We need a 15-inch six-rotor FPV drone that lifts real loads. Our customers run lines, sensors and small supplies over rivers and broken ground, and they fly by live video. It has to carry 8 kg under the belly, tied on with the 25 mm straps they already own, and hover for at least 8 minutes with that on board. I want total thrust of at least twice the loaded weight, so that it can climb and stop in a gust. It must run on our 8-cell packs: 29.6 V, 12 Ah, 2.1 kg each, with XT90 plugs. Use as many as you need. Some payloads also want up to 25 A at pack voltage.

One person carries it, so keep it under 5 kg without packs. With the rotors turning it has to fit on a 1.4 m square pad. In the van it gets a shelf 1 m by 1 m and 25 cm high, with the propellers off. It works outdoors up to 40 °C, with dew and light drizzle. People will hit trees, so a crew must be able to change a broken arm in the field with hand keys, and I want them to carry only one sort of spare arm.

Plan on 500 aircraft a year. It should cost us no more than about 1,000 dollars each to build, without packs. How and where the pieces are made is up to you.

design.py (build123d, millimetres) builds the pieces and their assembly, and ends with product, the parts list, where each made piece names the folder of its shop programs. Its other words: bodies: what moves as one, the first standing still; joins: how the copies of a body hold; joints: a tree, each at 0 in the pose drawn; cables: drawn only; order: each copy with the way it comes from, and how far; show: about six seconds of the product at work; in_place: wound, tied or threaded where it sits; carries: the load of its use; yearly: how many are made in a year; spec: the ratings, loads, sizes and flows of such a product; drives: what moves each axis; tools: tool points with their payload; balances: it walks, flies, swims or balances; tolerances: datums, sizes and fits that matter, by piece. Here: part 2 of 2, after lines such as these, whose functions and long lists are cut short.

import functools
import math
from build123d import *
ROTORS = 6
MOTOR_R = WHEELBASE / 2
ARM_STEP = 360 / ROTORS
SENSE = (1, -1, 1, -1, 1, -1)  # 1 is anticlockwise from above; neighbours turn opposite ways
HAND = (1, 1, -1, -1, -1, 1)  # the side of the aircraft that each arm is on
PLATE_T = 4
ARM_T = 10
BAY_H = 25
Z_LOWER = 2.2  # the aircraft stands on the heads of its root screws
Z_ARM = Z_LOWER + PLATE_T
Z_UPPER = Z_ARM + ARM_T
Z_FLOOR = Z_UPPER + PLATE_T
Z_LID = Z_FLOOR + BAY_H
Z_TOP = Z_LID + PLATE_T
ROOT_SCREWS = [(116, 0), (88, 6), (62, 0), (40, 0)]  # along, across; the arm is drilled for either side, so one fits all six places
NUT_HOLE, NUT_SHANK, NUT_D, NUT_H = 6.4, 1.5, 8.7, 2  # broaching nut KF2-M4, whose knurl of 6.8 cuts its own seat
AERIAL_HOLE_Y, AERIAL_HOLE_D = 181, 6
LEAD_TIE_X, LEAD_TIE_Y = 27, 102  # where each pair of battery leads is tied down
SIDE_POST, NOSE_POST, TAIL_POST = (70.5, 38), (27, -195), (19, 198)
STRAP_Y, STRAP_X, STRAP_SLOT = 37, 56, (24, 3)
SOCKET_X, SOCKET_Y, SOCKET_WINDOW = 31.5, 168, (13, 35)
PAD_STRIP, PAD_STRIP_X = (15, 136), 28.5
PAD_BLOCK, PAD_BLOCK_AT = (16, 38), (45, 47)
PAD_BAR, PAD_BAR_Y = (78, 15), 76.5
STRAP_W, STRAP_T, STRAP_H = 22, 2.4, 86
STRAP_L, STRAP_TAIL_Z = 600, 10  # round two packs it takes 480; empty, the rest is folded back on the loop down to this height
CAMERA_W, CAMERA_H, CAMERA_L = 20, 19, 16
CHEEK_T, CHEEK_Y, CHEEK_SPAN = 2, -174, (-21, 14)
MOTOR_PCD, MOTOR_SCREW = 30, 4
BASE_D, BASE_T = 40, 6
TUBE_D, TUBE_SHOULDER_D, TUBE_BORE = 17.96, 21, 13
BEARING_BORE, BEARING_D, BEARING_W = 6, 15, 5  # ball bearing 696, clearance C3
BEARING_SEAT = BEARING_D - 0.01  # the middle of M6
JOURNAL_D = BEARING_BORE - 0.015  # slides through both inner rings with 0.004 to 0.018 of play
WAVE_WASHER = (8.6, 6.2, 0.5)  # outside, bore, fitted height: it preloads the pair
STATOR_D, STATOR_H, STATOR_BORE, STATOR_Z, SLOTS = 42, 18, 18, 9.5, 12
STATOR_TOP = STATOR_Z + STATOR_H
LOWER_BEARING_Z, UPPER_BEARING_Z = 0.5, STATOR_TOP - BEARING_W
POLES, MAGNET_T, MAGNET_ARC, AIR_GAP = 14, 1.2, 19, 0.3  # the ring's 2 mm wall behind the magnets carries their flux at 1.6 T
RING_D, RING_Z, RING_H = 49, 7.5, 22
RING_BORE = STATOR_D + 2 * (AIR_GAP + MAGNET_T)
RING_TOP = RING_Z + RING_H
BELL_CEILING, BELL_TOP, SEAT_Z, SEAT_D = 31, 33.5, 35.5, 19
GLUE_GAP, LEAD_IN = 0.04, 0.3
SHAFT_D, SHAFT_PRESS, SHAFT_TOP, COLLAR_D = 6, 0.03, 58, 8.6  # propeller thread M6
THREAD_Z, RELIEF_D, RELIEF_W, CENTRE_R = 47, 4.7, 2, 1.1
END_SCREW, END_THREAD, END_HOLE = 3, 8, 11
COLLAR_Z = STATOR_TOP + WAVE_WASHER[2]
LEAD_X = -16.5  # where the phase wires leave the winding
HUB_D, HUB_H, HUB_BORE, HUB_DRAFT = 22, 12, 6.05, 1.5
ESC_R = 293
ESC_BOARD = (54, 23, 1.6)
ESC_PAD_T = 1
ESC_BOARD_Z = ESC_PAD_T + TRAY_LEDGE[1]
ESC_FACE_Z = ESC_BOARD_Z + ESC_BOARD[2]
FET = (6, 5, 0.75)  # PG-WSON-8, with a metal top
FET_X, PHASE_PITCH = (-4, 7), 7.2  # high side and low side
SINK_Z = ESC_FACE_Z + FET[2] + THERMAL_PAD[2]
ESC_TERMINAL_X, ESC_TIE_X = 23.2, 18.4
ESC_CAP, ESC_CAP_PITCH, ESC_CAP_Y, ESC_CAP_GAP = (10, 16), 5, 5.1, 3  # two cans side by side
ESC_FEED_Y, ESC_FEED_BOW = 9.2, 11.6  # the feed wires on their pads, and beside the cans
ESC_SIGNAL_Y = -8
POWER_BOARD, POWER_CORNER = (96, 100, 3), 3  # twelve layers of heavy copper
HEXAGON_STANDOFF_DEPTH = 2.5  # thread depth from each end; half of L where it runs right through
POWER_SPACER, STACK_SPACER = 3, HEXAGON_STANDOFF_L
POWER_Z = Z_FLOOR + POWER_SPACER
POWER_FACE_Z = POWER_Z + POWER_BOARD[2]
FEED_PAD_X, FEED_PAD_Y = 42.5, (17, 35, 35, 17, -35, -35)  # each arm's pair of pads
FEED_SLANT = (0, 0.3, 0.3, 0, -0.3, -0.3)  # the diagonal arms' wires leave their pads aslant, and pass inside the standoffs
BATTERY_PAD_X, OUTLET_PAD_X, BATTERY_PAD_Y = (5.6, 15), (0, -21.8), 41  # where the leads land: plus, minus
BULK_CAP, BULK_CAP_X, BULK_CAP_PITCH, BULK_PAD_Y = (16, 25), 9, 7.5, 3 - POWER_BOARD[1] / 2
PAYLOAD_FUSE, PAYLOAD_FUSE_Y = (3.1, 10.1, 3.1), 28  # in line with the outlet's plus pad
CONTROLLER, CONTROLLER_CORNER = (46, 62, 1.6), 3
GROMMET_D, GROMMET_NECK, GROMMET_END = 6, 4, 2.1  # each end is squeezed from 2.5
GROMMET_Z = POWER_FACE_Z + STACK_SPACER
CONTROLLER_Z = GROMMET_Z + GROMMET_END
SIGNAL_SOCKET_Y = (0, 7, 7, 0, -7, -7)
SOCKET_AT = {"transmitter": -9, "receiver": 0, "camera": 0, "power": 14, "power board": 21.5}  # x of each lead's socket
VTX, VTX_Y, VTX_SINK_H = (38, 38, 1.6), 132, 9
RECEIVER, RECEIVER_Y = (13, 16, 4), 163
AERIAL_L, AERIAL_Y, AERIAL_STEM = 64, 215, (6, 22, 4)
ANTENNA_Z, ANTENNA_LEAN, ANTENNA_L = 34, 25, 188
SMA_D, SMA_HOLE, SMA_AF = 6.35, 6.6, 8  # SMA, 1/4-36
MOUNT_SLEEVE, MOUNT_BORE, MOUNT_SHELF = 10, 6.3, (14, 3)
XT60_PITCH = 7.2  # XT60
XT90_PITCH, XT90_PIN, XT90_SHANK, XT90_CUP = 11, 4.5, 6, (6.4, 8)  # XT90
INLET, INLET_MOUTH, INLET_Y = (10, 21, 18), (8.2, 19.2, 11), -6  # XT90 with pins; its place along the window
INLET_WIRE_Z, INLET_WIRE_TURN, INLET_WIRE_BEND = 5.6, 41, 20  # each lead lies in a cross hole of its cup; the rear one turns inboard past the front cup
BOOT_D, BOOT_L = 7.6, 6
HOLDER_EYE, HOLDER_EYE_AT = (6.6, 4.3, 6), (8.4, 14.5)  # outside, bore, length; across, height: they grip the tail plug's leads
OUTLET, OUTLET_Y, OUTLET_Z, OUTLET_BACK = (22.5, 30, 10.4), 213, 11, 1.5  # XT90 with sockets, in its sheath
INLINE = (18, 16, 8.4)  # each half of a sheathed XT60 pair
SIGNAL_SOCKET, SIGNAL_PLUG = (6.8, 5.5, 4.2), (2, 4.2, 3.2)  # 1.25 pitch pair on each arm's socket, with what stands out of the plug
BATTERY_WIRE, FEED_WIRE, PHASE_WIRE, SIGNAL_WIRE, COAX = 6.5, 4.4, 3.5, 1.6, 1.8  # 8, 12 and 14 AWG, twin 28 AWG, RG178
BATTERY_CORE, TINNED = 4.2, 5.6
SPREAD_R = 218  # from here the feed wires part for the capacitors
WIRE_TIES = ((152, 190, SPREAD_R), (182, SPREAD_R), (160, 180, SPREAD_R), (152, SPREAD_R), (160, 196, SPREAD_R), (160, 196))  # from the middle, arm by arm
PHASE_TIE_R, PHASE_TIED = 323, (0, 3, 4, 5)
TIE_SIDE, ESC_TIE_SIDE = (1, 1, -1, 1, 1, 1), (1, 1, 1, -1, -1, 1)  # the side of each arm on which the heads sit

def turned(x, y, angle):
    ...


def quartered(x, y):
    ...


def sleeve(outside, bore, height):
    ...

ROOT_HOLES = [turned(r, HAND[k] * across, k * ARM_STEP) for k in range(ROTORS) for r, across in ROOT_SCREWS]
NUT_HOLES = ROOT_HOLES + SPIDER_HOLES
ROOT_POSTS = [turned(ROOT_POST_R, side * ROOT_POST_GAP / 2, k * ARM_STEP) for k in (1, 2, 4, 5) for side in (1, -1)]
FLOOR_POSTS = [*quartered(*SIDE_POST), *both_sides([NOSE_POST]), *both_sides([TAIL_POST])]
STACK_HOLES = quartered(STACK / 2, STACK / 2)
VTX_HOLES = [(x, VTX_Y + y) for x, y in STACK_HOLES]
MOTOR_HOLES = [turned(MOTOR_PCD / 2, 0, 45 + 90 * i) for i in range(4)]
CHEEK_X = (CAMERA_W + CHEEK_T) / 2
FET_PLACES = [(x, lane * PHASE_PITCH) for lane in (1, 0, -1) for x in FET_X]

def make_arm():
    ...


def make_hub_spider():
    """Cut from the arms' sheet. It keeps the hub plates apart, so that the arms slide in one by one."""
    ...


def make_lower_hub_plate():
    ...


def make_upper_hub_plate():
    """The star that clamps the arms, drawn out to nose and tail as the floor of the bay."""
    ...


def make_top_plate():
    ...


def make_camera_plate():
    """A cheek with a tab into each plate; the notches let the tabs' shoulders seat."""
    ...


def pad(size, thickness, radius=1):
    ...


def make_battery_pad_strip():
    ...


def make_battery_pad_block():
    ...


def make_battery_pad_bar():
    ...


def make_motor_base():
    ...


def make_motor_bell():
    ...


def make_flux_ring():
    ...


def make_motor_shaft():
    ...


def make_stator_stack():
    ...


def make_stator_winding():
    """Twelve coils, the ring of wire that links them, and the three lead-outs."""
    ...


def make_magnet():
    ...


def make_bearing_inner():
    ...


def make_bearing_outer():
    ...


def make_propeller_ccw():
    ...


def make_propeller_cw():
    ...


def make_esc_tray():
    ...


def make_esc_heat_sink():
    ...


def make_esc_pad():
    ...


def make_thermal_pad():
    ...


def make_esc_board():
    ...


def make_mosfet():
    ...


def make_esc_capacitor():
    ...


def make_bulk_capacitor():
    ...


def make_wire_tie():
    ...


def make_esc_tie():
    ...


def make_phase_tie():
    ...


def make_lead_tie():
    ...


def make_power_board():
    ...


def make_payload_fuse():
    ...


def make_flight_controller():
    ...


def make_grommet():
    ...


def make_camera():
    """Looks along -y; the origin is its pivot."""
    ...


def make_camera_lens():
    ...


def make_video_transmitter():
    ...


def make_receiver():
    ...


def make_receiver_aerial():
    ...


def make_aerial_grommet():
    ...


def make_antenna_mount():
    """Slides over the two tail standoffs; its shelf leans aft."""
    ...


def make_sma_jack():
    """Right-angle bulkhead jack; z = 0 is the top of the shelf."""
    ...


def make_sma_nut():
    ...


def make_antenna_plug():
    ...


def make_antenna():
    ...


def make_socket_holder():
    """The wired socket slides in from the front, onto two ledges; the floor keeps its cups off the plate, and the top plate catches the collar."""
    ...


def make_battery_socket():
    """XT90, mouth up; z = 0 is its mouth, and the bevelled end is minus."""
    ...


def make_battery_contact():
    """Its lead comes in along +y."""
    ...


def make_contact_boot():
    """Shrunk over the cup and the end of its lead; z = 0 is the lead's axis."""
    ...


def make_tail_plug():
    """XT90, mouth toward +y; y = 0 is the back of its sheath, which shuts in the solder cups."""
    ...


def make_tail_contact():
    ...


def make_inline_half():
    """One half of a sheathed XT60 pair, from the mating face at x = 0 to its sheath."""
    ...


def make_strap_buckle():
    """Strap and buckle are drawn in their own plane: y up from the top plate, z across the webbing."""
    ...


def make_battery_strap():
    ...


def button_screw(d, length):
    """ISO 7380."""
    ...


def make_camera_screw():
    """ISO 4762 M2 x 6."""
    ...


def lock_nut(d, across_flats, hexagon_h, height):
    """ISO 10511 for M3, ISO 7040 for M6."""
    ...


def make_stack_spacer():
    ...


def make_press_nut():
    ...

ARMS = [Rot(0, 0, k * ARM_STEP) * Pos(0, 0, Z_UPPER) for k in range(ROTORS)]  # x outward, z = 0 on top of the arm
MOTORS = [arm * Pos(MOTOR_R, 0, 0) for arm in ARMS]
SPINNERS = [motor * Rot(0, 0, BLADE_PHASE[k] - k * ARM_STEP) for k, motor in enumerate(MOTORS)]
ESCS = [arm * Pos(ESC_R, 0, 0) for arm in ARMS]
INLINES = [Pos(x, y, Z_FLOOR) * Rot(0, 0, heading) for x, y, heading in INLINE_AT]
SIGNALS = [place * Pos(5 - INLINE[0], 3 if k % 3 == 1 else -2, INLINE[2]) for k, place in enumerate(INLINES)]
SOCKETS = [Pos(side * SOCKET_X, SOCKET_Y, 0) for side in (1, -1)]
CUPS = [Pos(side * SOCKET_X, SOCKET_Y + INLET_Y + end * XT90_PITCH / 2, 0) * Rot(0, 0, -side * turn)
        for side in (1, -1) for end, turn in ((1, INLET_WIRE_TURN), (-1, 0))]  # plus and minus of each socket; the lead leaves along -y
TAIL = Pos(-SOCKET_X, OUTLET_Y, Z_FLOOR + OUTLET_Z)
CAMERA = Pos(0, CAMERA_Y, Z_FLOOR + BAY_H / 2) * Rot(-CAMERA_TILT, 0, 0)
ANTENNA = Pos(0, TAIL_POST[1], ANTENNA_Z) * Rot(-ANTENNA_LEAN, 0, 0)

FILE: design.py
STRAPS = [Pos(0, end * STRAP_Y, Z_TOP) * Rot(90, 0, 0) for end in (1, -1)]
FLIP = Rot(180, 0, 0)


def tie_place(k, radius, sides=TIE_SIDE):
    return ARMS[k] * Pos(radius, 0, 0) * Rot(0, 0, 90 - 90 * sides[k])


if __name__ == "__main__":
    arm, cheek, standoff, press_nut = make_arm(), make_camera_plate(), sleeve(6, 3, BAY_H), make_press_nut()
    base, bell, ring, shaft, magnet = make_motor_base(), make_motor_bell(), make_flux_ring(), make_motor_shaft(), make_magnet()
    stack, winding, inner, outer = make_stator_stack(), make_stator_winding(), make_bearing_inner(), make_bearing_outer()
    tray, sink, esc_pad, thermal_pad, esc = make_esc_tray(), make_esc_heat_sink(), make_esc_pad(), make_thermal_pad(), make_esc_board()
    mosfet, esc_cap, bulk_cap, inline = make_mosfet(), make_esc_capacitor(), make_bulk_capacitor(), make_inline_half()
    wire_tie, esc_tie, phase_tie, lead_tie = make_wire_tie(), make_esc_tie(), make_phase_tie(), make_lead_tie()
    signal_socket, signal_plug = pad(SIGNAL_SOCKET[:2], SIGNAL_SOCKET[2], 0.3), pad(SIGNAL_PLUG[:2], SIGNAL_PLUG[2], 0.3)
    holder, socket, contact, tail_contact = make_socket_holder(), make_battery_socket(), make_battery_contact(), make_tail_contact()
    boot, wave_washer = make_contact_boot(), sleeve(*WAVE_WASHER)
    strip, block, bar, strap, buckle = make_battery_pad_strip(), make_battery_pad_block(), make_battery_pad_bar(), make_battery_strap(), make_strap_buckle()
    m4x20, m4x16, m3x25, m3x16, m3x10, m3x6 = (button_screw(*size) for size in ((4, 20), (4, 16), (3, 25), (3, 16), (3, 10), (3, 6)))
    m2x6, prop_nut, m3_lock_nut = make_camera_screw(), lock_nut(6, 10, 5.2, 7), lock_nut(3, 5.5, 2.4, 4)
    prop_washer, end_washer, grommet = sleeve(12, 6.4, 1.6), sleeve(9, 3.2, 0.8), make_grommet()
    spacer, stack_spacer = sleeve(6, 3.2, POWER_SPACER), make_stack_spacer()
    assembly = Compound(children=[
        Pos(0, 0, Z_UPPER) * make_upper_hub_plate(),  # Upper hub plate
        Pos(0, 0, Z_LOWER) * make_lower_hub_plate(),  # Lower hub plate
        Pos(0, 0, Z_LID) * make_top_plate(),  # Top plate
        Pos(0, 0, Z_ARM) * make_hub_spider(),  # Hub spider
        *[place * Pos(0, 0, -ARM_T) * arm for place in ARMS],  # Arm
        *[Pos(*p, Z_FLOOR) * press_nut for p in NUT_HOLES],  # Press nut
        *[Pos(*p, Z_LOWER) * FLIP * m4x20 for p in NUT_HOLES],  # Root screw with thread lock
        *[Pos(*p, Z_FLOOR) * standoff for p in FLOOR_POSTS + ROOT_POSTS],  # Standoff
        *[Pos(*p, Z_UPPER) * FLIP * m3x10 for p in FLOOR_POSTS],  # Floor screw with thread lock
        *[Pos(*p, Z_LOWER) * FLIP * m3x25 for p in ROOT_POSTS],  # Long standoff screw with thread lock
        *[Pos(*p, Z_TOP) * m3x10 for p in FLOOR_POSTS + ROOT_POSTS],  # Top screw with thread lock
        *[place * base for place in MOTORS],  # Motor base
        *[place * Pos(*p, -ARM_T) * FLIP * m4x16 for place in MOTORS for p in MOTOR_HOLES],  # Motor screw with thread lock
        *[place * stack for place in MOTORS],  # Motor stator
        *[place * winding for place in MOTORS],  # Motor winding
        *[place * Pos(0, 0, z) * outer for place in MOTORS for z in (LOWER_BEARING_Z, UPPER_BEARING_Z)],  # Bearing outer ring
        *[place * Pos(0, 0, z) * inner for place in MOTORS for z in (LOWER_BEARING_Z, UPPER_BEARING_Z)],  # Bearing inner ring
        *[place * bell for place in SPINNERS],  # Motor bell
        *[place * Pos(0, 0, RING_Z) * ring for place in SPINNERS],  # Rotor flux ring
        *[place * Rot(0, 0, i * 360 / POLES) * magnet for place in SPINNERS for i in range(POLES)],  # Rotor magnet
        *[place * shaft for place in SPINNERS],  # Motor shaft
        *[place * Pos(0, 0, STATOR_TOP) * wave_washer for place in SPINNERS],  # Wave washer
        *[place * Pos(0, 0, LOWER_BEARING_Z) * FLIP * end_washer for place in SPINNERS],  # End washer
        *[place * Pos(0, 0, LOWER_BEARING_Z - 0.8) * FLIP * m3x6 for place in SPINNERS],  # End screw with thread lock
        *[place * Pos(0, 0, SEAT_Z) * make_propeller_ccw() for place in SPINNERS[0::2]],  # Propeller CCW
        *[place * Pos(0, 0, SEAT_Z) * make_propeller_cw() for place in SPINNERS[1::2]],  # Propeller CW
        *[place * Pos(0, 0, SEAT_Z + HUB_H) * prop_washer for place in SPINNERS],  # Prop washer
        *[place * Pos(0, 0, SEAT_Z + HUB_H + 1.6) * prop_nut for place in SPINNERS],  # Prop lock nut
        *[place * esc_pad for place in ESCS],  # ESC pad
        *[place * Pos(0, 0, ESC_PAD_T) * tray for place in ESCS],  # ESC tray
        *[place * Pos(0, 0, ESC_BOARD_Z) * esc for place in ESCS],  # ESC board
        *[place * Pos(*p, ESC_FACE_Z) * mosfet for place in ESCS for p in FET_PLACES],  # MOSFET
        *[place * Pos(sum(FET_X) / 2, 0, ESC_FACE_Z + FET[2]) * thermal_pad for place in ESCS],  # Thermal pad
        *[place * Pos(0, 0, SINK_Z) * sink for place in ESCS],  # ESC heat sink
        *[place * Pos(-ESC_BOARD[0] / 2 - ESC_CAP_GAP, side * ESC_CAP_Y, ESC_FACE_Z) * esc_cap for place in ESCS for side in (1, -1)],  # ESC capacitor
        *[tie_place(k, ESC_R + end * ESC_TIE_X, ESC_TIE_SIDE) * esc_tie for k in range(ROTORS) for end in (-1, 1)],  # ESC tie
        *[tie_place(k, r) * wire_tie for k in range(ROTORS) for r in WIRE_TIES[k]],  # Wire tie
        *[tie_place(k, PHASE_TIE_R) * phase_tie for k in PHASE_TIED],  # Phase tie
        *[Pos(side * LEAD_TIE_X, LEAD_TIE_Y, Z_FLOOR) * Rot(0, 0, side * 90) * lead_tie for side in (1, -1)],  # Battery lead tie
        *[place * Rot(0, 0, 180) * inline for place in INLINES],  # Arm socket
        *[place * inline for place in INLINES],  # Arm plug
        *[place * signal_socket for place in SIGNALS],  # Signal socket
        *[place * Pos((SIGNAL_SOCKET[0] + SIGNAL_PLUG[0]) / 2, 0, 0.5) * signal_plug for place in SIGNALS],  # Signal plug
        *[Pos(*p, Z_UPPER) * FLIP * m3x25 for p in STACK_HOLES],  # Stack screw with thread lock
        *[Pos(*p, Z_FLOOR) * spacer for p in STACK_HOLES + VTX_HOLES],  # Board spacer
        Pos(0, 0, POWER_Z) * make_power_board(),  # Power board
        Pos(OUTLET_PAD_X[0], PAYLOAD_FUSE_Y, POWER_FACE_Z) * make_payload_fuse(),  # Payload fuse
        *[Pos(side * BULK_CAP_X, -POWER_BOARD[1] / 2 - 1, POWER_FACE_Z) * Rot(0, 0, 90) * bulk_cap for side in (1, -1)],  # Bulk capacitor
        *[Pos(*p, POWER_FACE_Z) * stack_spacer for p in STACK_HOLES],  # Stack spacer
        Pos(0, 0, CONTROLLER_Z) * make_flight_controller(),  # Flight controller board
        *[Pos(*p, GROMMET_Z) * grommet for p in STACK_HOLES],  # Grommet
        *[Pos(*p, CONTROLLER_Z + CONTROLLER[2] + GROMMET_END) * m3_lock_nut for p in STACK_HOLES],  # Stack lock nut
        *[Pos(side * CHEEK_X - CHEEK_T / 2, CHEEK_Y, Z_FLOOR + BAY_H / 2) * Plane.YZ.location * cheek for side in (1, -1)],  # Camera plate
        CAMERA * make_camera(),  # Camera
        CAMERA * make_camera_lens(),  # Camera lens
        *[CAMERA * Rot(0, side * 90, 0) * Pos(0, 0, CAMERA_W / 2 + CHEEK_T) * m2x6 for side in (1, -1)],  # Camera screw with nylon patch
        Pos(0, VTX_Y, POWER_Z) * make_video_transmitter(),  # Video transmitter
        *[Pos(*p, Z_UPPER) * FLIP * m3x16 for p in VTX_HOLES],  # Transmitter screw
        *[Pos(*p, POWER_Z + VTX[2]) * m3_lock_nut for p in VTX_HOLES],  # Transmitter lock nut
        Pos(0, RECEIVER_Y, Z_FLOOR) * make_receiver(),  # Receiver
        Pos(0, AERIAL_Y, Z_UPPER - AERIAL_STEM[2] / 2) * make_receiver_aerial(),  # Receiver aerial
        Pos(0, AERIAL_HOLE_Y, Z_UPPER) * make_aerial_grommet(),  # Aerial grommet
        Pos(0, TAIL_POST[1], Z_FLOOR) * make_antenna_mount(),  # Antenna mount
        ANTENNA * make_sma_jack(),  # SMA jack
        ANTENNA * make_sma_nut(),  # SMA nut
        ANTENNA * make_antenna_plug(),  # Antenna plug
        ANTENNA * make_antenna(),  # Video antenna
        *[place * Pos(0, 0, Z_FLOOR) * holder for place in SOCKETS],  # Socket holder
        *[place * Pos(0, INLET_Y, Z_TOP) * socket for place in SOCKETS],  # Battery socket
        *[place * Pos(0, 0, Z_TOP) * contact for place in CUPS],  # Battery contact
        *[place * Pos(0, 0, Z_FLOOR + INLET_WIRE_Z) * boot for place in CUPS],  # Contact boot
        TAIL * make_tail_plug(),  # Tail plug
        *[TAIL * Pos(side * XT90_PITCH / 2, 0, 0) * Rot(-90, 0, 0) * tail_contact for side in (-1, 1)],  # Tail contact
        *[Pos(side * PAD_STRIP_X, 0, Z_TOP) * strip for side in (1, -1)],  # Battery pad strip
        *[Pos(*p, Z_TOP) * block for p in quartered(*PAD_BLOCK_AT)],  # Battery pad block
        *[Pos(0, end * PAD_BAR_Y, Z_TOP) * bar for end in (1, -1)],  # Battery pad bar
        *[place * strap for place in STRAPS],  # Battery strap
        *[place * buckle for place in STRAPS],  # Strap buckle
    ])


# ======== Wiring
# Battery rail: two 8S packs, sold apart, 29.6 V (33.6 V full), each through an XT90 socket and an 8 AWG pair of its own to the power board.
#   A hover at 17 kg takes 110 A and the drives' rating 180 A: 55 and 90 A a socket. All six at their peak take 360 A, which warms contacts and leads
#   by 3 K a second; the flight controller reads the power board's shunts and draws the sum back to 180 A within 5 s.
#   There is no switch and no main fuse, which would stop all rotors at once: the pilot disarms by radio, and the plugs isolate.
# Payload outlet: the battery rail, 30 A, through a 40 A fuse on the power board, then by a 12 AWG pair of its own to the XT90 at the tail. It has sockets, as a pack has, so it takes no pack.
# Each motor: three 14 AWG wires from its ESC, which holds the current to 60 A by its three shunts and cuts each pulse at 73 A.
#   Each ESC: a 12 AWG pair from the power board through an XT60 pair,
#   and a signal pair from the flight controller through a small plug on top of it. No brakes and no encoders: the ESC reads the back EMF.
# 12 V, 2 A on doubled contacts, from the power board through the flight controller: video transmitter and camera, each by its own lead.
# 5 V, 1 A, from the power board: flight controller and receiver. Both converters limit their own current.
# Coaxial leads run from the radios to their antennas.

def via(place, point, way):
    """A point of a cable and its direction there, both given at a place."""
    start, ahead = (place * Pos(*point)).position, (place * Pos(Vector(*point) + Vector(*way))).position
    return ["frame", [round(v, 2) for v in start], [round(v, 3) for v in (ahead - start).normalized()]]


def cable(d, colour, *through):
    return {"d": d, "finish": f"{colour} rubber", "through": list(through)}


def tinned(d, *through):
    """The stripped and tinned end of a wire, as it lies on its pad or in its cup."""
    return {"d": d, "finish": "tin", "through": list(through)}


HERE, ALONG, BACK, FORWARD = Location(), (1, 0, 0), (0, 1, 0), (0, -1, 0)
COLOURS = ((1, "#c8202c"), (-1, "black"))
PLUG_FACE_Z = CONTROLLER_Z + CONTROLLER[2] + 1.4


def arm_cables(k):
    arm, esc, plug, side = ARMS[k], ESCS[k], INLINES[k], HAND[k]
    joined, cans, slant, wires = WIRE_TIES[k][0] - 2, -ESC_BOARD[0] / 2 - ESC_CAP_GAP, 0.3, []
    for lane, colour in COLOURS:
        pin, flat, raised = lane * XT60_PITCH / 2, FEED_WIRE / 2, ESC_FACE_Z + FEED_WIRE / 2
        pad_y = FEED_PAD_Y[k] + side * pin
        wires.append(cable(FEED_WIRE, colour, *[via(HERE, (side * (FEED_PAD_X + x), pad_y + x * FEED_SLANT[k], POWER_FACE_Z + flat), (side, FEED_SLANT[k], 0)) for x in (-2, 2)],
                           via(plug, (-INLINE[0], pin, INLINE[2] / 2), ALONG)))
        landing = [via(esc, (x - ESC_TERMINAL_X, lane * (ESC_FEED_Y - slant * x), raised), (1, -lane * slant, 0)) for x in (-TINNED / 2, TINNED / 2)]
        wires.append(cable(FEED_WIRE, colour, via(plug, (INLINE[0], pin, INLINE[2] / 2), ALONG),
                           *[via(arm, (r, lane * flat, flat), ALONG) for r in (joined, SPREAD_R)],
                           *[via(esc, (x, lane * ESC_FEED_BOW, raised), ALONG) for x in (cans - ESC_CAP[1] + 2, cans - 5)], landing[0]))
        wires.append(tinned(FEED_WIRE, *landing))
    for lane in (1, 0, -1):
        on_pad = lambda *places: [via(esc, (ESC_TERMINAL_X + x, lane * PHASE_PITCH, ESC_FACE_Z + PHASE_WIRE / 2), ALONG) for x in places]
        wires.append(cable(PHASE_WIRE, "black", *on_pad(TINNED / 2, 9),
                           *[via(arm, (r, lane * PHASE_WIRE, PHASE_WIRE / 2), ALONG) for r in (ESC_R + 58, MOTOR_R + LEAD_X - 1)]))
        wires.append(tinned(PHASE_WIRE, *on_pad(-TINNED / 2, TINNED / 2)))
    over, flat = INLINE[2] + SIGNAL_WIRE / 2, SIGNAL_WIRE / 2
    wires.append(cable(SIGNAL_WIRE, "black", via(HERE, (side * (CONTROLLER[0] / 2 - 1), SIGNAL_SOCKET_Y[k], PLUG_FACE_Z), (side, 0, 0)),
                       via(SIGNALS[k], (-SIGNAL_SOCKET[0] / 2, 0, SIGNAL_SOCKET[2] / 2), ALONG)))
    wires.append(cable(SIGNAL_WIRE, "black", via(SIGNALS[k], (SIGNAL_SOCKET[0] / 2 + SIGNAL_PLUG[0], 0, SIGNAL_SOCKET[2] / 2), ALONG), via(plug, (INLINE[0] + 2, -7.5, over), ALONG),
                       *[via(arm, (r, -FEED_WIRE - 1.1, flat), ALONG) for r in (joined, SPREAD_R)],
                       via(esc, (cans - ESC_CAP[1], -ESC_FEED_BOW, flat), ALONG), via(esc, (cans - 3, -ESC_FEED_BOW, 2), (1, 0.1, 0.25)),
                       via(esc, (-ESC_TERMINAL_X - 1, ESC_SIGNAL_Y, ESC_BOARD_Z - flat), (1, 0.5, 0))))
    return wires


def battery_cables():
    wires, wire = [], BATTERY_WIRE / 2
    for cups, side in ((CUPS[:2], 1), (CUPS[2:], -1)):
        for cup, (lane, colour), pad_x, turn in zip(cups, COLOURS, BATTERY_PAD_X, (INLET_WIRE_TURN, 0)):
            in_cup = lambda *places: [via(cup, (0, y, Z_FLOOR + INLET_WIRE_Z), FORWARD) for y in places]
            x, (across, ahead) = side * (LEAD_TIE_X - lane * wire), turned(INLET_WIRE_BEND, 0, turn)
            bend = [via(cup, (side * (INLET_WIRE_BEND - across), -BOOT_L - ahead, Z_FLOOR + INLET_WIRE_Z), (*turned(0, -1, side * turn), 0))] if turn else []
            wires.append(tinned(BATTERY_CORE, *in_cup(2, -XT90_CUP[0] / 2)))
            wires.append(cable(BATTERY_WIRE, colour, *in_cup(-XT90_CUP[0] / 2, -BOOT_L), *bend,
                               *[via(HERE, (x, LEAD_TIE_Y + y, Z_FLOOR + wire), FORWARD) for y in (2, -2)],
                               *[via(HERE, (side * pad_x, y, POWER_FACE_Z + wire), FORWARD) for y in (POWER_BOARD[1] / 2, BATTERY_PAD_Y - 6)]))
    eye_y, eye_z = SOCKET_Y - SOCKET_WINDOW[1] / 2, Z_FLOOR + HOLDER_EYE_AT[1]
    over_leads = ([((-24, 100, Z_FLOOR + 16), (0.5, -1, 0))], [((-22.5, 100, Z_FLOOR + 10.5), FORWARD), ((-23, 70, Z_FLOOR + 13), FORWARD)])
    for (lane, colour), pad_x, between in zip(COLOURS, OUTLET_PAD_X, over_leads):
        wires.append(cable(FEED_WIRE, colour, *[via(TAIL, (-lane * XT90_PITCH / 2, y, 0), FORWARD) for y in (OUTLET_BACK + TINNED, 0)],
                           via(HERE, (-SOCKET_X - lane * (XT90_PITCH / 2 - 0.3), TAIL_POST[1] - 2, eye_z - 1), (0, -1, 0.15)),
                           *[via(HERE, (-SOCKET_X - lane * HOLDER_EYE_AT[0], y, eye_z), FORWARD) for y in (SOCKET_Y + 8, eye_y)],
                           *[via(HERE, *point) for point in between],
                           *[via(HERE, (pad_x, y, POWER_FACE_Z + FEED_WIRE / 2), FORWARD) for y in (BATTERY_PAD_Y + 6, BATTERY_PAD_Y - 6)]))
    return wires


def body_cables():
    rear, front = CONTROLLER[1] / 2 - 1, -CONTROLLER[1] / 2 + 1
    upper, lower = Vector(SOCKET_AT["power"], front, PLUG_FACE_Z), Vector(SOCKET_AT["power board"], 1 - POWER_BOARD[1] / 2, POWER_FACE_Z + 1.4)
    return [
        cable(2, "black", via(HERE, (0, front, PLUG_FACE_Z), FORWARD), via(HERE, (0, -75, PLUG_FACE_Z + 1), FORWARD), via(HERE, (0, -110, Z_FLOOR + 3), FORWARD),
              via(HERE, (0, -150, Z_FLOOR + 3), FORWARD), via(CAMERA, (0, CAMERA_L / 2, -4), FORWARD)),
        cable(2, "black", via(HERE, (SOCKET_AT["transmitter"], rear, PLUG_FACE_Z), BACK), via(HERE, (-6, 72, PLUG_FACE_Z + 1), BACK), via(HERE, (-5, VTX_Y - VTX[1] / 2 + 1, POWER_Z + VTX[2] + 1.5), BACK)),
        *[cable(1, colour, *[via(HERE, (SOCKET_AT["receiver"] + 1.5 - core, y, z), BACK)
                             for y, z in ((rear, PLUG_FACE_Z), (55, PLUG_FACE_Z - 1), (100, Z_FLOOR + 1.5), (RECEIVER_Y - RECEIVER[1] / 2, Z_FLOOR + 1.5))])
          for core, colour in enumerate(("red", "black", "yellow", "white"))],
        cable(1.2, "white", via(HERE, upper, FORWARD), via(HERE, (upper.X, lower.Y, upper.Z + 1), FORWARD),
              via(HERE, ((upper.X + lower.X) / 2, lower.Y - 7, (upper.Z + 1 + lower.Z) / 2), (0.6, 0, -0.8)), via(HERE, lower, BACK)),
        cable(COAX, "#b8864a", via(HERE, (0, VTX_Y + VTX[1] / 2 - 1, POWER_Z + VTX[2] + 1.5), BACK), via(HERE, (0, 172, 33), BACK), via(ANTENNA, (0, -9, -MOUNT_SHELF[1] - 5), BACK)),
        cable(1.1, "black", via(HERE, (0, RECEIVER_Y + RECEIVER[1] / 2, Z_FLOOR + 3), BACK), via(HERE, (0, AERIAL_HOLE_Y - 5.5, Z_FLOOR + 3.5), BACK),
              via(HERE, (0, AERIAL_HOLE_Y, Z_FLOOR - PLATE_T / 2), (0, 0.1, -1)), via(HERE, (0, AERIAL_HOLE_Y + 5.5, Z_UPPER - 3.5), BACK),
              via(HERE, (0, AERIAL_Y + 3 - AERIAL_STEM[1], Z_UPPER - AERIAL_STEM[2] / 2), BACK))]


# ======== The product

def copies(name, count, k=0):
    """The names of the k-th set of so many copies."""
    return [f"{name}-{k * count + i + 1}" for i in range(count)]


def one(name, k=0):
    return f"{name}-{k + 1}"


def propeller_name(k):
    return one("Propeller CCW" if SENSE[k] > 0 else "Propeller CW", k // 2)


def made(folder, material, finish, **more):
    return {"folder": folder, "material": material, "finish": finish, **more}


def bought(name, material, finish, grams, **more):
    return {"bought": name, "material": material, "finish": finish, "grams": grams, **more}


def thread(male, d, pitch, start, end):
    return {"male": male, "d": d, "pitch": pitch, "from": list(start), "to": list(end)}


def put(names, way=(0, 0, 1), travel=40):
    return {"put": [names] if isinstance(names, str) else names, "from": list(way), "travel": travel}


def rotor_copies(k):
    single = ("Motor bell", "Rotor flux ring", "Motor shaft", "Wave washer", "End washer", "End screw with thread lock", "Prop washer", "Prop lock nut")
    return [*[one(name, k) for name in single], propeller_name(k), *copies("Rotor magnet", POLES, k), *copies("Bearing inner ring", 2, k)]


def arm_joins(k):
    n = lambda name: one(name, k)
    return [[n("Motor stator"), n("Motor base"), "glue"], [n("Motor shaft"), n("Motor bell"), "press"], [n("Rotor flux ring"), n("Motor bell"), "glue"],
            *[[c, n("Rotor flux ring"), "glue"] for c in copies("Rotor magnet", POLES, k)],
            *[[c, n("Motor base"), "press"] for c in copies("Bearing outer ring", 2, k)],
            [n("ESC pad"), n("Arm"), "glue"], [n("ESC tray"), n("ESC pad"), "glue"],  # the pad is adhesive on both faces
            *[[c, n(other), how] for c in copies("ESC capacitor", 2, k) for other, how in (("ESC board", "solder"), ("Arm", "glue"))],  # bedded in silicone
            *[[c, n("ESC board"), "solder"] for c in copies("MOSFET", len(FET_PLACES), k)],
            [n("ESC heat sink"), n("Thermal pad"), "glue"], [n("ESC heat sink"), n("ESC tray"), "glue"],  # the pad is tacky; the lid takes heat-conducting epoxy
            *[[c, held, "tie"] for c in copies("ESC tie", 2, k) for held in (n("Arm"), n("ESC board"))],  # cable ties, drawn tight by their ratchets
            *[[c, n("Arm"), "tie"] for c in wire_ties(k)],
            [n("Arm socket"), "Upper hub plate-1", "glue"], [n("Signal socket"), n("Arm socket"), "glue"]]  # double-sided tape


def wire_ties(k):
    before = sum(map(len, WIRE_TIES[:k]))
    return [one("Wire tie", before + i) for i in range(len(WIRE_TIES[k]))] + ([one("Phase tie", PHASE_TIED.index(k))] if k in PHASE_TIED else [])


DOWN = (0, 0, -1)


def arm_steps(k):
    n = lambda name: one(name, k)
    bearings = [list(pair) for pair in zip(copies("Bearing outer ring", 2, k), copies("Bearing inner ring", 2, k))]
    return [
        {"group": f"rotor {k + 1}", "steps": [{"put": [n("Motor bell")]}, put(n("Motor shaft"), DOWN), put(n("Rotor flux ring"), DOWN), put(copies("Rotor magnet", POLES, k), DOWN),
                                              put(n("Wave washer"), DOWN)]},
        {"group": f"motor {k + 1}", "steps": [{"put": [n("Motor base")]}, put(bearings[0], DOWN), put(bearings[1]), put([n("Motor stator"), n("Motor winding")]),
                                              put(f"@rotor {k + 1}"), put(n("End washer"), DOWN), put(n("End screw with thread lock"), DOWN)]},
        {"group": f"bridge {k + 1}", "steps": [{"put": [n("ESC board")]}, put(copies("MOSFET", len(FET_PLACES), k)), *map(put, copies("ESC capacitor", 2, k))]},
        {"group": f"sink {k + 1}", "steps": [{"put": [n("ESC heat sink")]}, put(n("Thermal pad"), DOWN)]},
        {"group": f"ESC {k + 1}", "steps": [{"put": [n("ESC tray")]}, put(f"@bridge {k + 1}"), put(f"@sink {k + 1}")]},
        {"group": f"arm {k + 1}", "steps": [{"put": [n("Arm")]}, put(f"@motor {k + 1}"), put(copies("Motor screw with thread lock", 4, k), DOWN), put(n("ESC pad")),
                                            put(f"@ESC {k + 1}"), {"put": copies("ESC tie", 2, k) + wire_ties(k), "in_place": "tied"}]}]


LAY_UP = "T700 carbon and epoxy, 3K twill faces; arms 70% along their length (90 GPa, 900 MPa), plates 0/45/90 (45 GPa, 500 MPa)"
CARBON, BLACK, YELLOW = "#34363a plastic", "#26272b plastic", "#f2b71c plastic"
STATOR = "wound motor stator 4218, 12 slots, 350 rpm/V, 29.6 V, 60 A"
CAMERA_NAME, ANTENNA_NAME = "FPV camera 20 mm, 1500 TVL, 12 V 1 W", "video antenna 5.8 GHz, SMA plug, 183 long"
PAIR, STRAP = "XT60 plug and socket with sheaths, 60 A", f"battery strap {STRAP_W} x {STRAP_L}, hook and loop, with buckle"
SOCKET, TAIL_PLUG, JACK = "XT90 battery connector with pins, 90 A lasting", "XT90 connector with sockets and sheath, 90 A lasting", "SMA bulkhead jack, right angle, with nut"
SIGNAL_PAIR = "signal plug and socket, 2 poles at 1.25, wire to wire, 1 A"
TIE = bought("cable tie 2.5 x 160, nylon, 80 N", "pa66", "black nylon", 0.35, flexible=True)
ALL = range(ROTORS)
TURNS = lambda turns: {f"rotor {k + 1}": SENSE[k] * 360 * turns for k in ALL}
LEAN = (0, *turned(0, 1, -ANTENNA_LEAN))

product = {
    "name": "15-inch FPV hexacopter drone",
    "yearly": 500,
    "pieces": {
        "Upper hub plate": made("upper_hub_plate", "carbon fibre", CARBON),
        "Lower hub plate": made("lower_hub_plate", "carbon fibre", CARBON),
        "Top plate": made("top_plate", "carbon fibre", CARBON),
        "Hub spider": made("hub_spider", "carbon fibre", CARBON),
        "Arm": made("arm", "carbon fibre", CARBON),
        "Camera plate": made("camera_plate", "carbon fibre", CARBON),
        "Motor base": made("motor_base", "aluminium 7075-T6", "black anodised",
                           threads=[thread(False, MOTOR_SCREW, 0.7, (*p, 0), (*p, BASE_T)) for p in MOTOR_HOLES]),
        "Motor bell": made("motor_bell", "aluminium 7075-T6", "black anodised"),
        "Rotor flux ring": made("flux_ring", "mild steel S235", "#2c2d31 paint"),
        "Motor shaft": made("motor_shaft", "stainless steel 420", "stainless steel",
                            threads=[thread(True, SHAFT_D, 1, (0, 0, THREAD_Z), (0, 0, SHAFT_TOP)),
                                     thread(False, END_SCREW, 0.5, (0, 0, LOWER_BEARING_Z), (0, 0, LOWER_BEARING_Z + END_THREAD))]),
        "Propeller CCW": made("propeller_ccw", "PA6-GF30", "#393b43 plastic"),
        "Propeller CW": made("propeller_cw", "PA6-GF30", "#393b43 plastic"),
        "ESC pad": made("esc_pad", "rubber EPDM", "black rubber"),
        "ESC tray": made("esc_tray", "aluminium 6063-T6", "aluminium"),
        "ESC board": made("esc_board", "FR4", BLACK),
        "ESC heat sink": made("esc_heat_sink", "aluminium 6063-T6", "black anodised"),
        "Power board": made("power_board", "FR4", BLACK),
        "Flight controller board": made("flight_controller", "FR4", BLACK),
        "Antenna mount": made("antenna_mount", "PA12", BLACK),
        "Socket holder": made("socket_holder", "PA12", YELLOW),
        "Battery pad strip": made("battery_pad_strip", "rubber EPDM", "#3a3c40 rubber"),
        "Battery pad block": made("battery_pad_block", "rubber EPDM", "#3a3c40 rubber"),
        "Battery pad bar": made("battery_pad_bar", "rubber EPDM", "#3a3c40 rubber"),
        "Press nut": bought("broaching press nut KF2-M4 for laminate, knurled shank", "steel", "zinc steel", 0.9, threads=[thread(False, 4, 0.7, (0, 0, NUT_H), (0, 0, -NUT_SHANK))]),
        "Root screw with thread lock": {"bought": "ISO7380 M4x20"},
        "Motor screw with thread lock": {"bought": "ISO7380 M4x16"},
        "Floor screw with thread lock": {"bought": "ISO7380 M3x10"},
        "Top screw with thread lock": {"bought": "ISO7380 M3x10", "finish": "stainless steel"},
        "Long standoff screw with thread lock": {"bought": "ISO7380 M3x25"},
        "Stack screw with thread lock": {"bought": "ISO7380 M3x25"},
        "Transmitter screw": {"bought": "ISO7380 M3x16"},
        "End screw with thread lock": {"bought": "ISO7380 M3x6"},
        "Camera screw with nylon patch": {"bought": "ISO4762 M2x6"},
        "Prop washer": {"bought": "ISO7089 M6"},
        "Prop lock nut": {"bought": "ISO7040 M6", "finish": "zinc steel"},
        "Stack lock nut": {"bought": "ISO10511 M3"},
        "Transmitter lock nut": {"bought": "ISO10511 M3"},
        "Bearing outer ring": {"bought": "BEARING 696"},  # 696-2RS C3
        "Bearing inner ring": {"bought": "BEARING 696"},
        "Wave washer": bought("wave spring washer for bearing preload, 6.2 x 8.6, 1 free, 20 N at 0.5", "spring steel", "steel", 0.03),
        "End washer": bought("large or penny washer ISO7093 M3, 9 x 0.8, zinc steel", "steel", "zinc steel", 0.35),
        "Standoff": bought("aluminium round spacer M3 x 25, threaded, outside 6", "aluminium", "black anodised", 1.51, threads=[thread(False, 3, 0.5, (0, 0, 0), (0, 0, BAY_H))]),
        "Board spacer": bought("aluminium round spacer M3 x 3, plain, outside 6", "aluminium", "black anodised", 0.16),
        "Stack spacer": bought("hexagon standoff M3 x 5, female-female, 5.5 across flats, brass", "brass", "brass", 0.88,
                               threads=[thread(False, 3, 0.5, (0, 0, z), (0, 0, HEXAGON_STANDOFF_DEPTH)) for z in (0, STACK_SPACER)]),
        "Grommet": bought("silicone damping grommet M3 x 6.6 for a 4 mm hole", "silicone", "blue rubber", 0.15),
        "Motor stator": bought(STATOR, "silicon steel", "steel", 82),
        "Motor winding": bought(STATOR, "copper", "copper", 47),
        "Rotor magnet": bought("arc magnet N48SH 18 x 7.4 x 1.2, motor rotor pole", "neodymium", "nickel", 1.16),

        "MOSFET": bought("MOSFET BSC014N06NSSC, 60 V, 1.4 milliohm, cooled on both faces", "epoxy", "black plastic", 0.1),
        "Thermal pad": bought("thermal gap pad 6 W/mK, insulating, 19 x 21 x 1.5", "silicone", "grey rubber", 1.8),
        "ESC capacitor": bought("hybrid polymer capacitor 390 uF 50 V, 5.8 A ripple at 125 C, 10 x 16", "aluminium", "black plastic", 2),
        "Bulk capacitor": bought("electrolytic capacitor 1000 uF 50 V, low ESR, 16 x 25", "aluminium", "black plastic", 7.5),
        "Payload fuse": bought("surface-mount fuse 40 A, 60 V DC, 10.1 x 3.1", "epoxy", "white plastic", 0.3),
        "ESC tie": TIE, "Wire tie": TIE, "Phase tie": TIE, "Battery lead tie": TIE,
        "Arm socket": bought(PAIR, "pa66", "#3a3d44 plastic", 4.5),
        "Arm plug": bought(PAIR, "pa66", "#3a3d44 plastic", 4.5),
        "Signal socket": bought(SIGNAL_PAIR, "pa66", BLACK, 0.12),
        "Signal plug": bought(SIGNAL_PAIR, "pa66", BLACK, 0.06),
        "Camera": bought(CAMERA_NAME, "ABS", BLACK, 10, threads=[thread(False, 2, 0.4, (side * CAMERA_W / 2, 0, 0), (side * (CAMERA_W / 2 - 4.5), 0, 0)) for side in (1, -1)]),
        "Camera lens": bought(CAMERA_NAME, "glass", "#101826 plastic", 0.2),
        "Video transmitter": bought("video transmitter 5.8 GHz, 3 W out, 12 V 12 W, with heat sink", "aluminium", "black anodised", 28),
        "Receiver": bought("radio receiver 2.4 GHz, 5 V 0.5 W, in shrink sleeve", "FR4", BLACK, 2),
        "Receiver aerial": bought("T aerial 2.4 GHz", "TPU", BLACK, 2),
        "Aerial grommet": bought("rubber grommet for a 6 mm hole, 6 x 4, 4 mm panel", "rubber", "black rubber", 0.2),
        "SMA jack": bought(JACK, "brass", "gold", 4, threads=[thread(True, SMA_D, 0.706, (0, 0, -MOUNT_SHELF[1]), (0, 0, 10))]),
        "SMA nut": bought("SMA panel nut 1/4-36", "brass", "gold", 0.4, threads=[thread(False, SMA_D, 0.706, (0, 0, 0), (0, 0, 2))]),
        "Antenna plug": bought(ANTENNA_NAME, "brass", "gold", 4, threads=[thread(False, SMA_D, 0.706, (0, 0, 5), (0, 0, 10))]),
        "Video antenna": bought(ANTENNA_NAME, "PC", BLACK, 16),
        "Battery socket": bought(SOCKET, "pa66", YELLOW, 2.4),
        "Battery contact": bought(SOCKET, "brass", "gold", 3),
        "Contact boot": bought("heat-shrink boot, right angle, adhesive lined, for 8 AWG", "rubber", "black rubber", 0.2),
        "Tail plug": bought(TAIL_PLUG, "pa66", YELLOW, 5),
        "Tail contact": bought(TAIL_PLUG, "brass", "gold", 2.5),
        "Battery strap": bought(STRAP, "fabric", "#2b2d31 fabric", 19),
        "Strap buckle": bought(STRAP, "steel", "chrome", 2.5),
    },
    # The camera's tilt is set on the ground and clamped by its two screws; it is listed with the frame, and not as a joint
    "bodies": {"frame": [], **{f"rotor {k + 1}": rotor_copies(k) for k in ALL}},
    "joins": [
        *[join for k in ALL for join in arm_joins(k)],
        *[[c, "Upper hub plate-1", "press"] for c in copies("Press nut", len(NUT_HOLES))],
        *[[c, other, how] for c in copies("Bulk capacitor", 2) for other, how in (("Power board-1", "solder"), ("Upper hub plate-1", "glue"))],
        ["Payload fuse-1", "Power board-1", "solder"],
        *[[one("Battery socket", i), one("Socket holder", i), "glue"] for i in (0, 1)],
        *[[one("Contact boot", i), one("Battery contact", i), "glue"] for i in range(len(CUPS))],
        *[[c, "Top plate-1", "glue"] for c in copies("Battery pad strip", 2) + copies("Battery pad block", 4) + copies("Battery pad bar", 2)],
        *[[c, "Upper hub plate-1", "tie"] for c in copies("Battery lead tie", 2)],
        *[[c, "Upper hub plate-1", "glue"] for c in ("Receiver-1", "Receiver aerial-1")],  # double-sided tape
    ],
    "joints": [{"name": f"rotor {k + 1}", "type": "hinge", "on": "frame", "moves": f"rotor {k + 1}", "at": list(MOTORS[k].position), "axis": [0, 0, 1]} for k in ALL],
    # 0.027 N m/A: 30 A for good and 60 A at the ESC's current limit; 350 rpm/V at 29.6 V
    "drives": [{"joint": f"rotor {k + 1}", "by": [one("Motor stator", k), one("Rotor magnet", k * POLES)], "rated": 0.8, "peak": 1.6, "speed": 350 * 29.6 * 6, "brake": False} for k in ALL],
    "tools": [{"on": "Lower hub plate-1", "at": [0, 0, Z_LOWER], "payload_kg": 8}],  # strapped under the hub
    "balances": True,
    "carries": [{"on": copies("Battery pad strip", 2), "newtons": 42}],  # the two packs
    "cables": [*[wire for k in ALL for wire in arm_cables(k)], *battery_cables(), *body_cables()],
    # Each wire is soldered or plugged as soon as both its ends are there; the inner rings go in with their bearings.
    # The power board is warmed to 120 C for its heavy leads.
    # Each rotor is balanced to G2.5 with putty under the bell before it goes in, and each propeller to G6.3 by trimming its tips.
    # The spider's two screws stay half a turn loose until the last arm is in
    "order": [
        *[step for k in ALL for step in arm_steps(k)],
        {"put": ["Upper hub plate-1"]}, put(copies("Press nut", len(NUT_HOLES))),
        put(copies("Standoff", len(FLOOR_POSTS))), put(copies("Floor screw with thread lock", len(FLOOR_POSTS)), DOWN),
        put(copies("Stack screw with thread lock", 4) + copies("Transmitter screw", 4), DOWN), put(copies("Board spacer", 8)),
        {"group": "power", "steps": [{"put": ["Power board-1"]}, put("Payload fuse-1")]}, put("@power"), put("Video transmitter-1"), put(copies("Stack spacer", 4) + copies("Transmitter lock nut", 4)), put(copies("Bulk capacitor", 2)),
        {"group": "controller", "steps": [{"put": ["Flight controller board-1"]}, put(copies("Grommet", 4))]}, put("@controller"), put(copies("Stack lock nut", 4)),
        put("Hub spider-1", DOWN), put("Lower hub plate-1", DOWN), put(copies("Root screw with thread lock", len(NUT_HOLES))[len(ROOT_HOLES):], DOWN),
        *[step for k in ALL for step in (put(f"@arm {k + 1}", (*turned(1, 0, k * ARM_STEP), 0), 120), put(copies("Root screw with thread lock", len(ROOT_SCREWS), k), DOWN))],
        put(copies("Standoff", len(ROOT_POSTS), 1)), put(copies("Long standoff screw with thread lock", len(ROOT_POSTS)), DOWN),
        *[put([one(f"{pair} socket", k), one(f"{pair} plug", k)]) for pair in ("Arm", "Signal") for k in ALL],
        {"group": "camera", "steps": [{"put": ["Camera-1", "Camera lens-1"]}, put("Camera plate-1", (1, 0, 0)), put("Camera screw with nylon patch-1", (1, 0, 0)),
                                      put("Camera plate-2", (-1, 0, 0)), put("Camera screw with nylon patch-2", (-1, 0, 0))]}, put("@camera"),
        put("Receiver-1"), put("Aerial grommet-1"), put("Receiver aerial-1", DOWN),
        {"group": "mount", "steps": [{"put": ["Antenna mount-1"]}, put("SMA jack-1", [-v for v in LEAN]), put("SMA nut-1", LEAN)]}, put("@mount"),
        {"put": ["Tail plug-1", *copies("Tail contact", 2)], "from": [0, 1, 0], "travel": 40},
        *[step for i in (0, 1) for step in (
            {"group": f"inlet {i + 1}", "steps": [{"put": [one("Battery socket", i), *copies("Battery contact", 2, i)]}, put(copies("Contact boot", 2, i), DOWN)]},
            {"group": f"holder {i + 1}", "steps": [{"put": [one("Socket holder", i)]}, put(f"@inlet {i + 1}", FORWARD)]}, put(f"@holder {i + 1}"))],
        {"put": copies("Battery lead tie", 2), "in_place": "tied"},
        {"group": "lid", "steps": [{"put": ["Top plate-1"]}, put(copies("Battery pad strip", 2) + copies("Battery pad block", 4) + copies("Battery pad bar", 2)),
                                   put(copies("Strap buckle", 2)), {"put": copies("Battery strap", 2), "in_place": "threaded"}]},
        put("@lid"), put(copies("Top screw with thread lock", len(FLOOR_POSTS + ROOT_POSTS))),
        put(["Antenna plug-1", "Video antenna-1"], LEAN),
        put([propeller_name(k) for k in ALL]), put(copies("Prop washer", ROTORS)), put(copies("Prop lock nut", ROTORS)),
    ],
    "show": [{"move": TURNS(1), "seconds": 1.5}, {"move": TURNS(9), "seconds": 3.5, "steady": True}, {"move": TURNS(10), "seconds": 1.5}],
    "spec": {"grams": 4800, "volts": 29.6, "use": "outdoor", "rpm": 8900, "mates": [["Motor base-1", "PCD 30"]],
             "loads": [{"on": "Motor base-1", "newtons": 68, "way": [0, 0, 1]}]},
    "tolerances": {
        "Motor base": {"general": "ISO 2768-fH", "features": [
            *[{"at": [BEARING_SEAT / 2, 0, z + BEARING_W / 2], "size": "JS6", "position": 0.02} for z in (LOWER_BEARING_Z, UPPER_BEARING_Z)],
            *[{"at": [(TUBE_BORE + BEARING_SEAT) / 4, 0, z], "place": 0.03} for z in (LOWER_BEARING_Z + BEARING_W, UPPER_BEARING_Z)],
            {"at": [TUBE_D / 2, 0, STATOR_Z + STATOR_H / 2], "size": "js7", "position": 0.02}]},
        "Motor shaft": {"general": "ISO 2768-fH", "features": [
            *[{"at": [d / 2, 0, z], "size": "js5", "ra": 0.4} for d, z in ((JOURNAL_D, STATOR_TOP / 2), (SHAFT_D + SHAFT_PRESS, BELL_CEILING + 2))],
            {"at": [(SHAFT_D + COLLAR_D) / 4, 0, COLLAR_Z], "place": 0.03}]},
        "Motor bell": {"general": "ISO 2768-fH", "features": [
            {"at": [SHAFT_D / 2, 0, BELL_CEILING + 2], "size": "H6", "position": 0.02},
            {"at": [(RING_BORE - GLUE_GAP) / 2, 0, (STATOR_TOP + RING_TOP) / 2], "size": "js7", "position": 0.02}]},
        "Rotor flux ring": {"general": "ISO 2768-fH", "features": [
            {"at": [RING_BORE / 2, 0, RING_H / 2], "size": "H7"}, {"at": [RING_D / 2, 0, RING_H / 2], "size": "js8", "position": 0.03}]}},
}
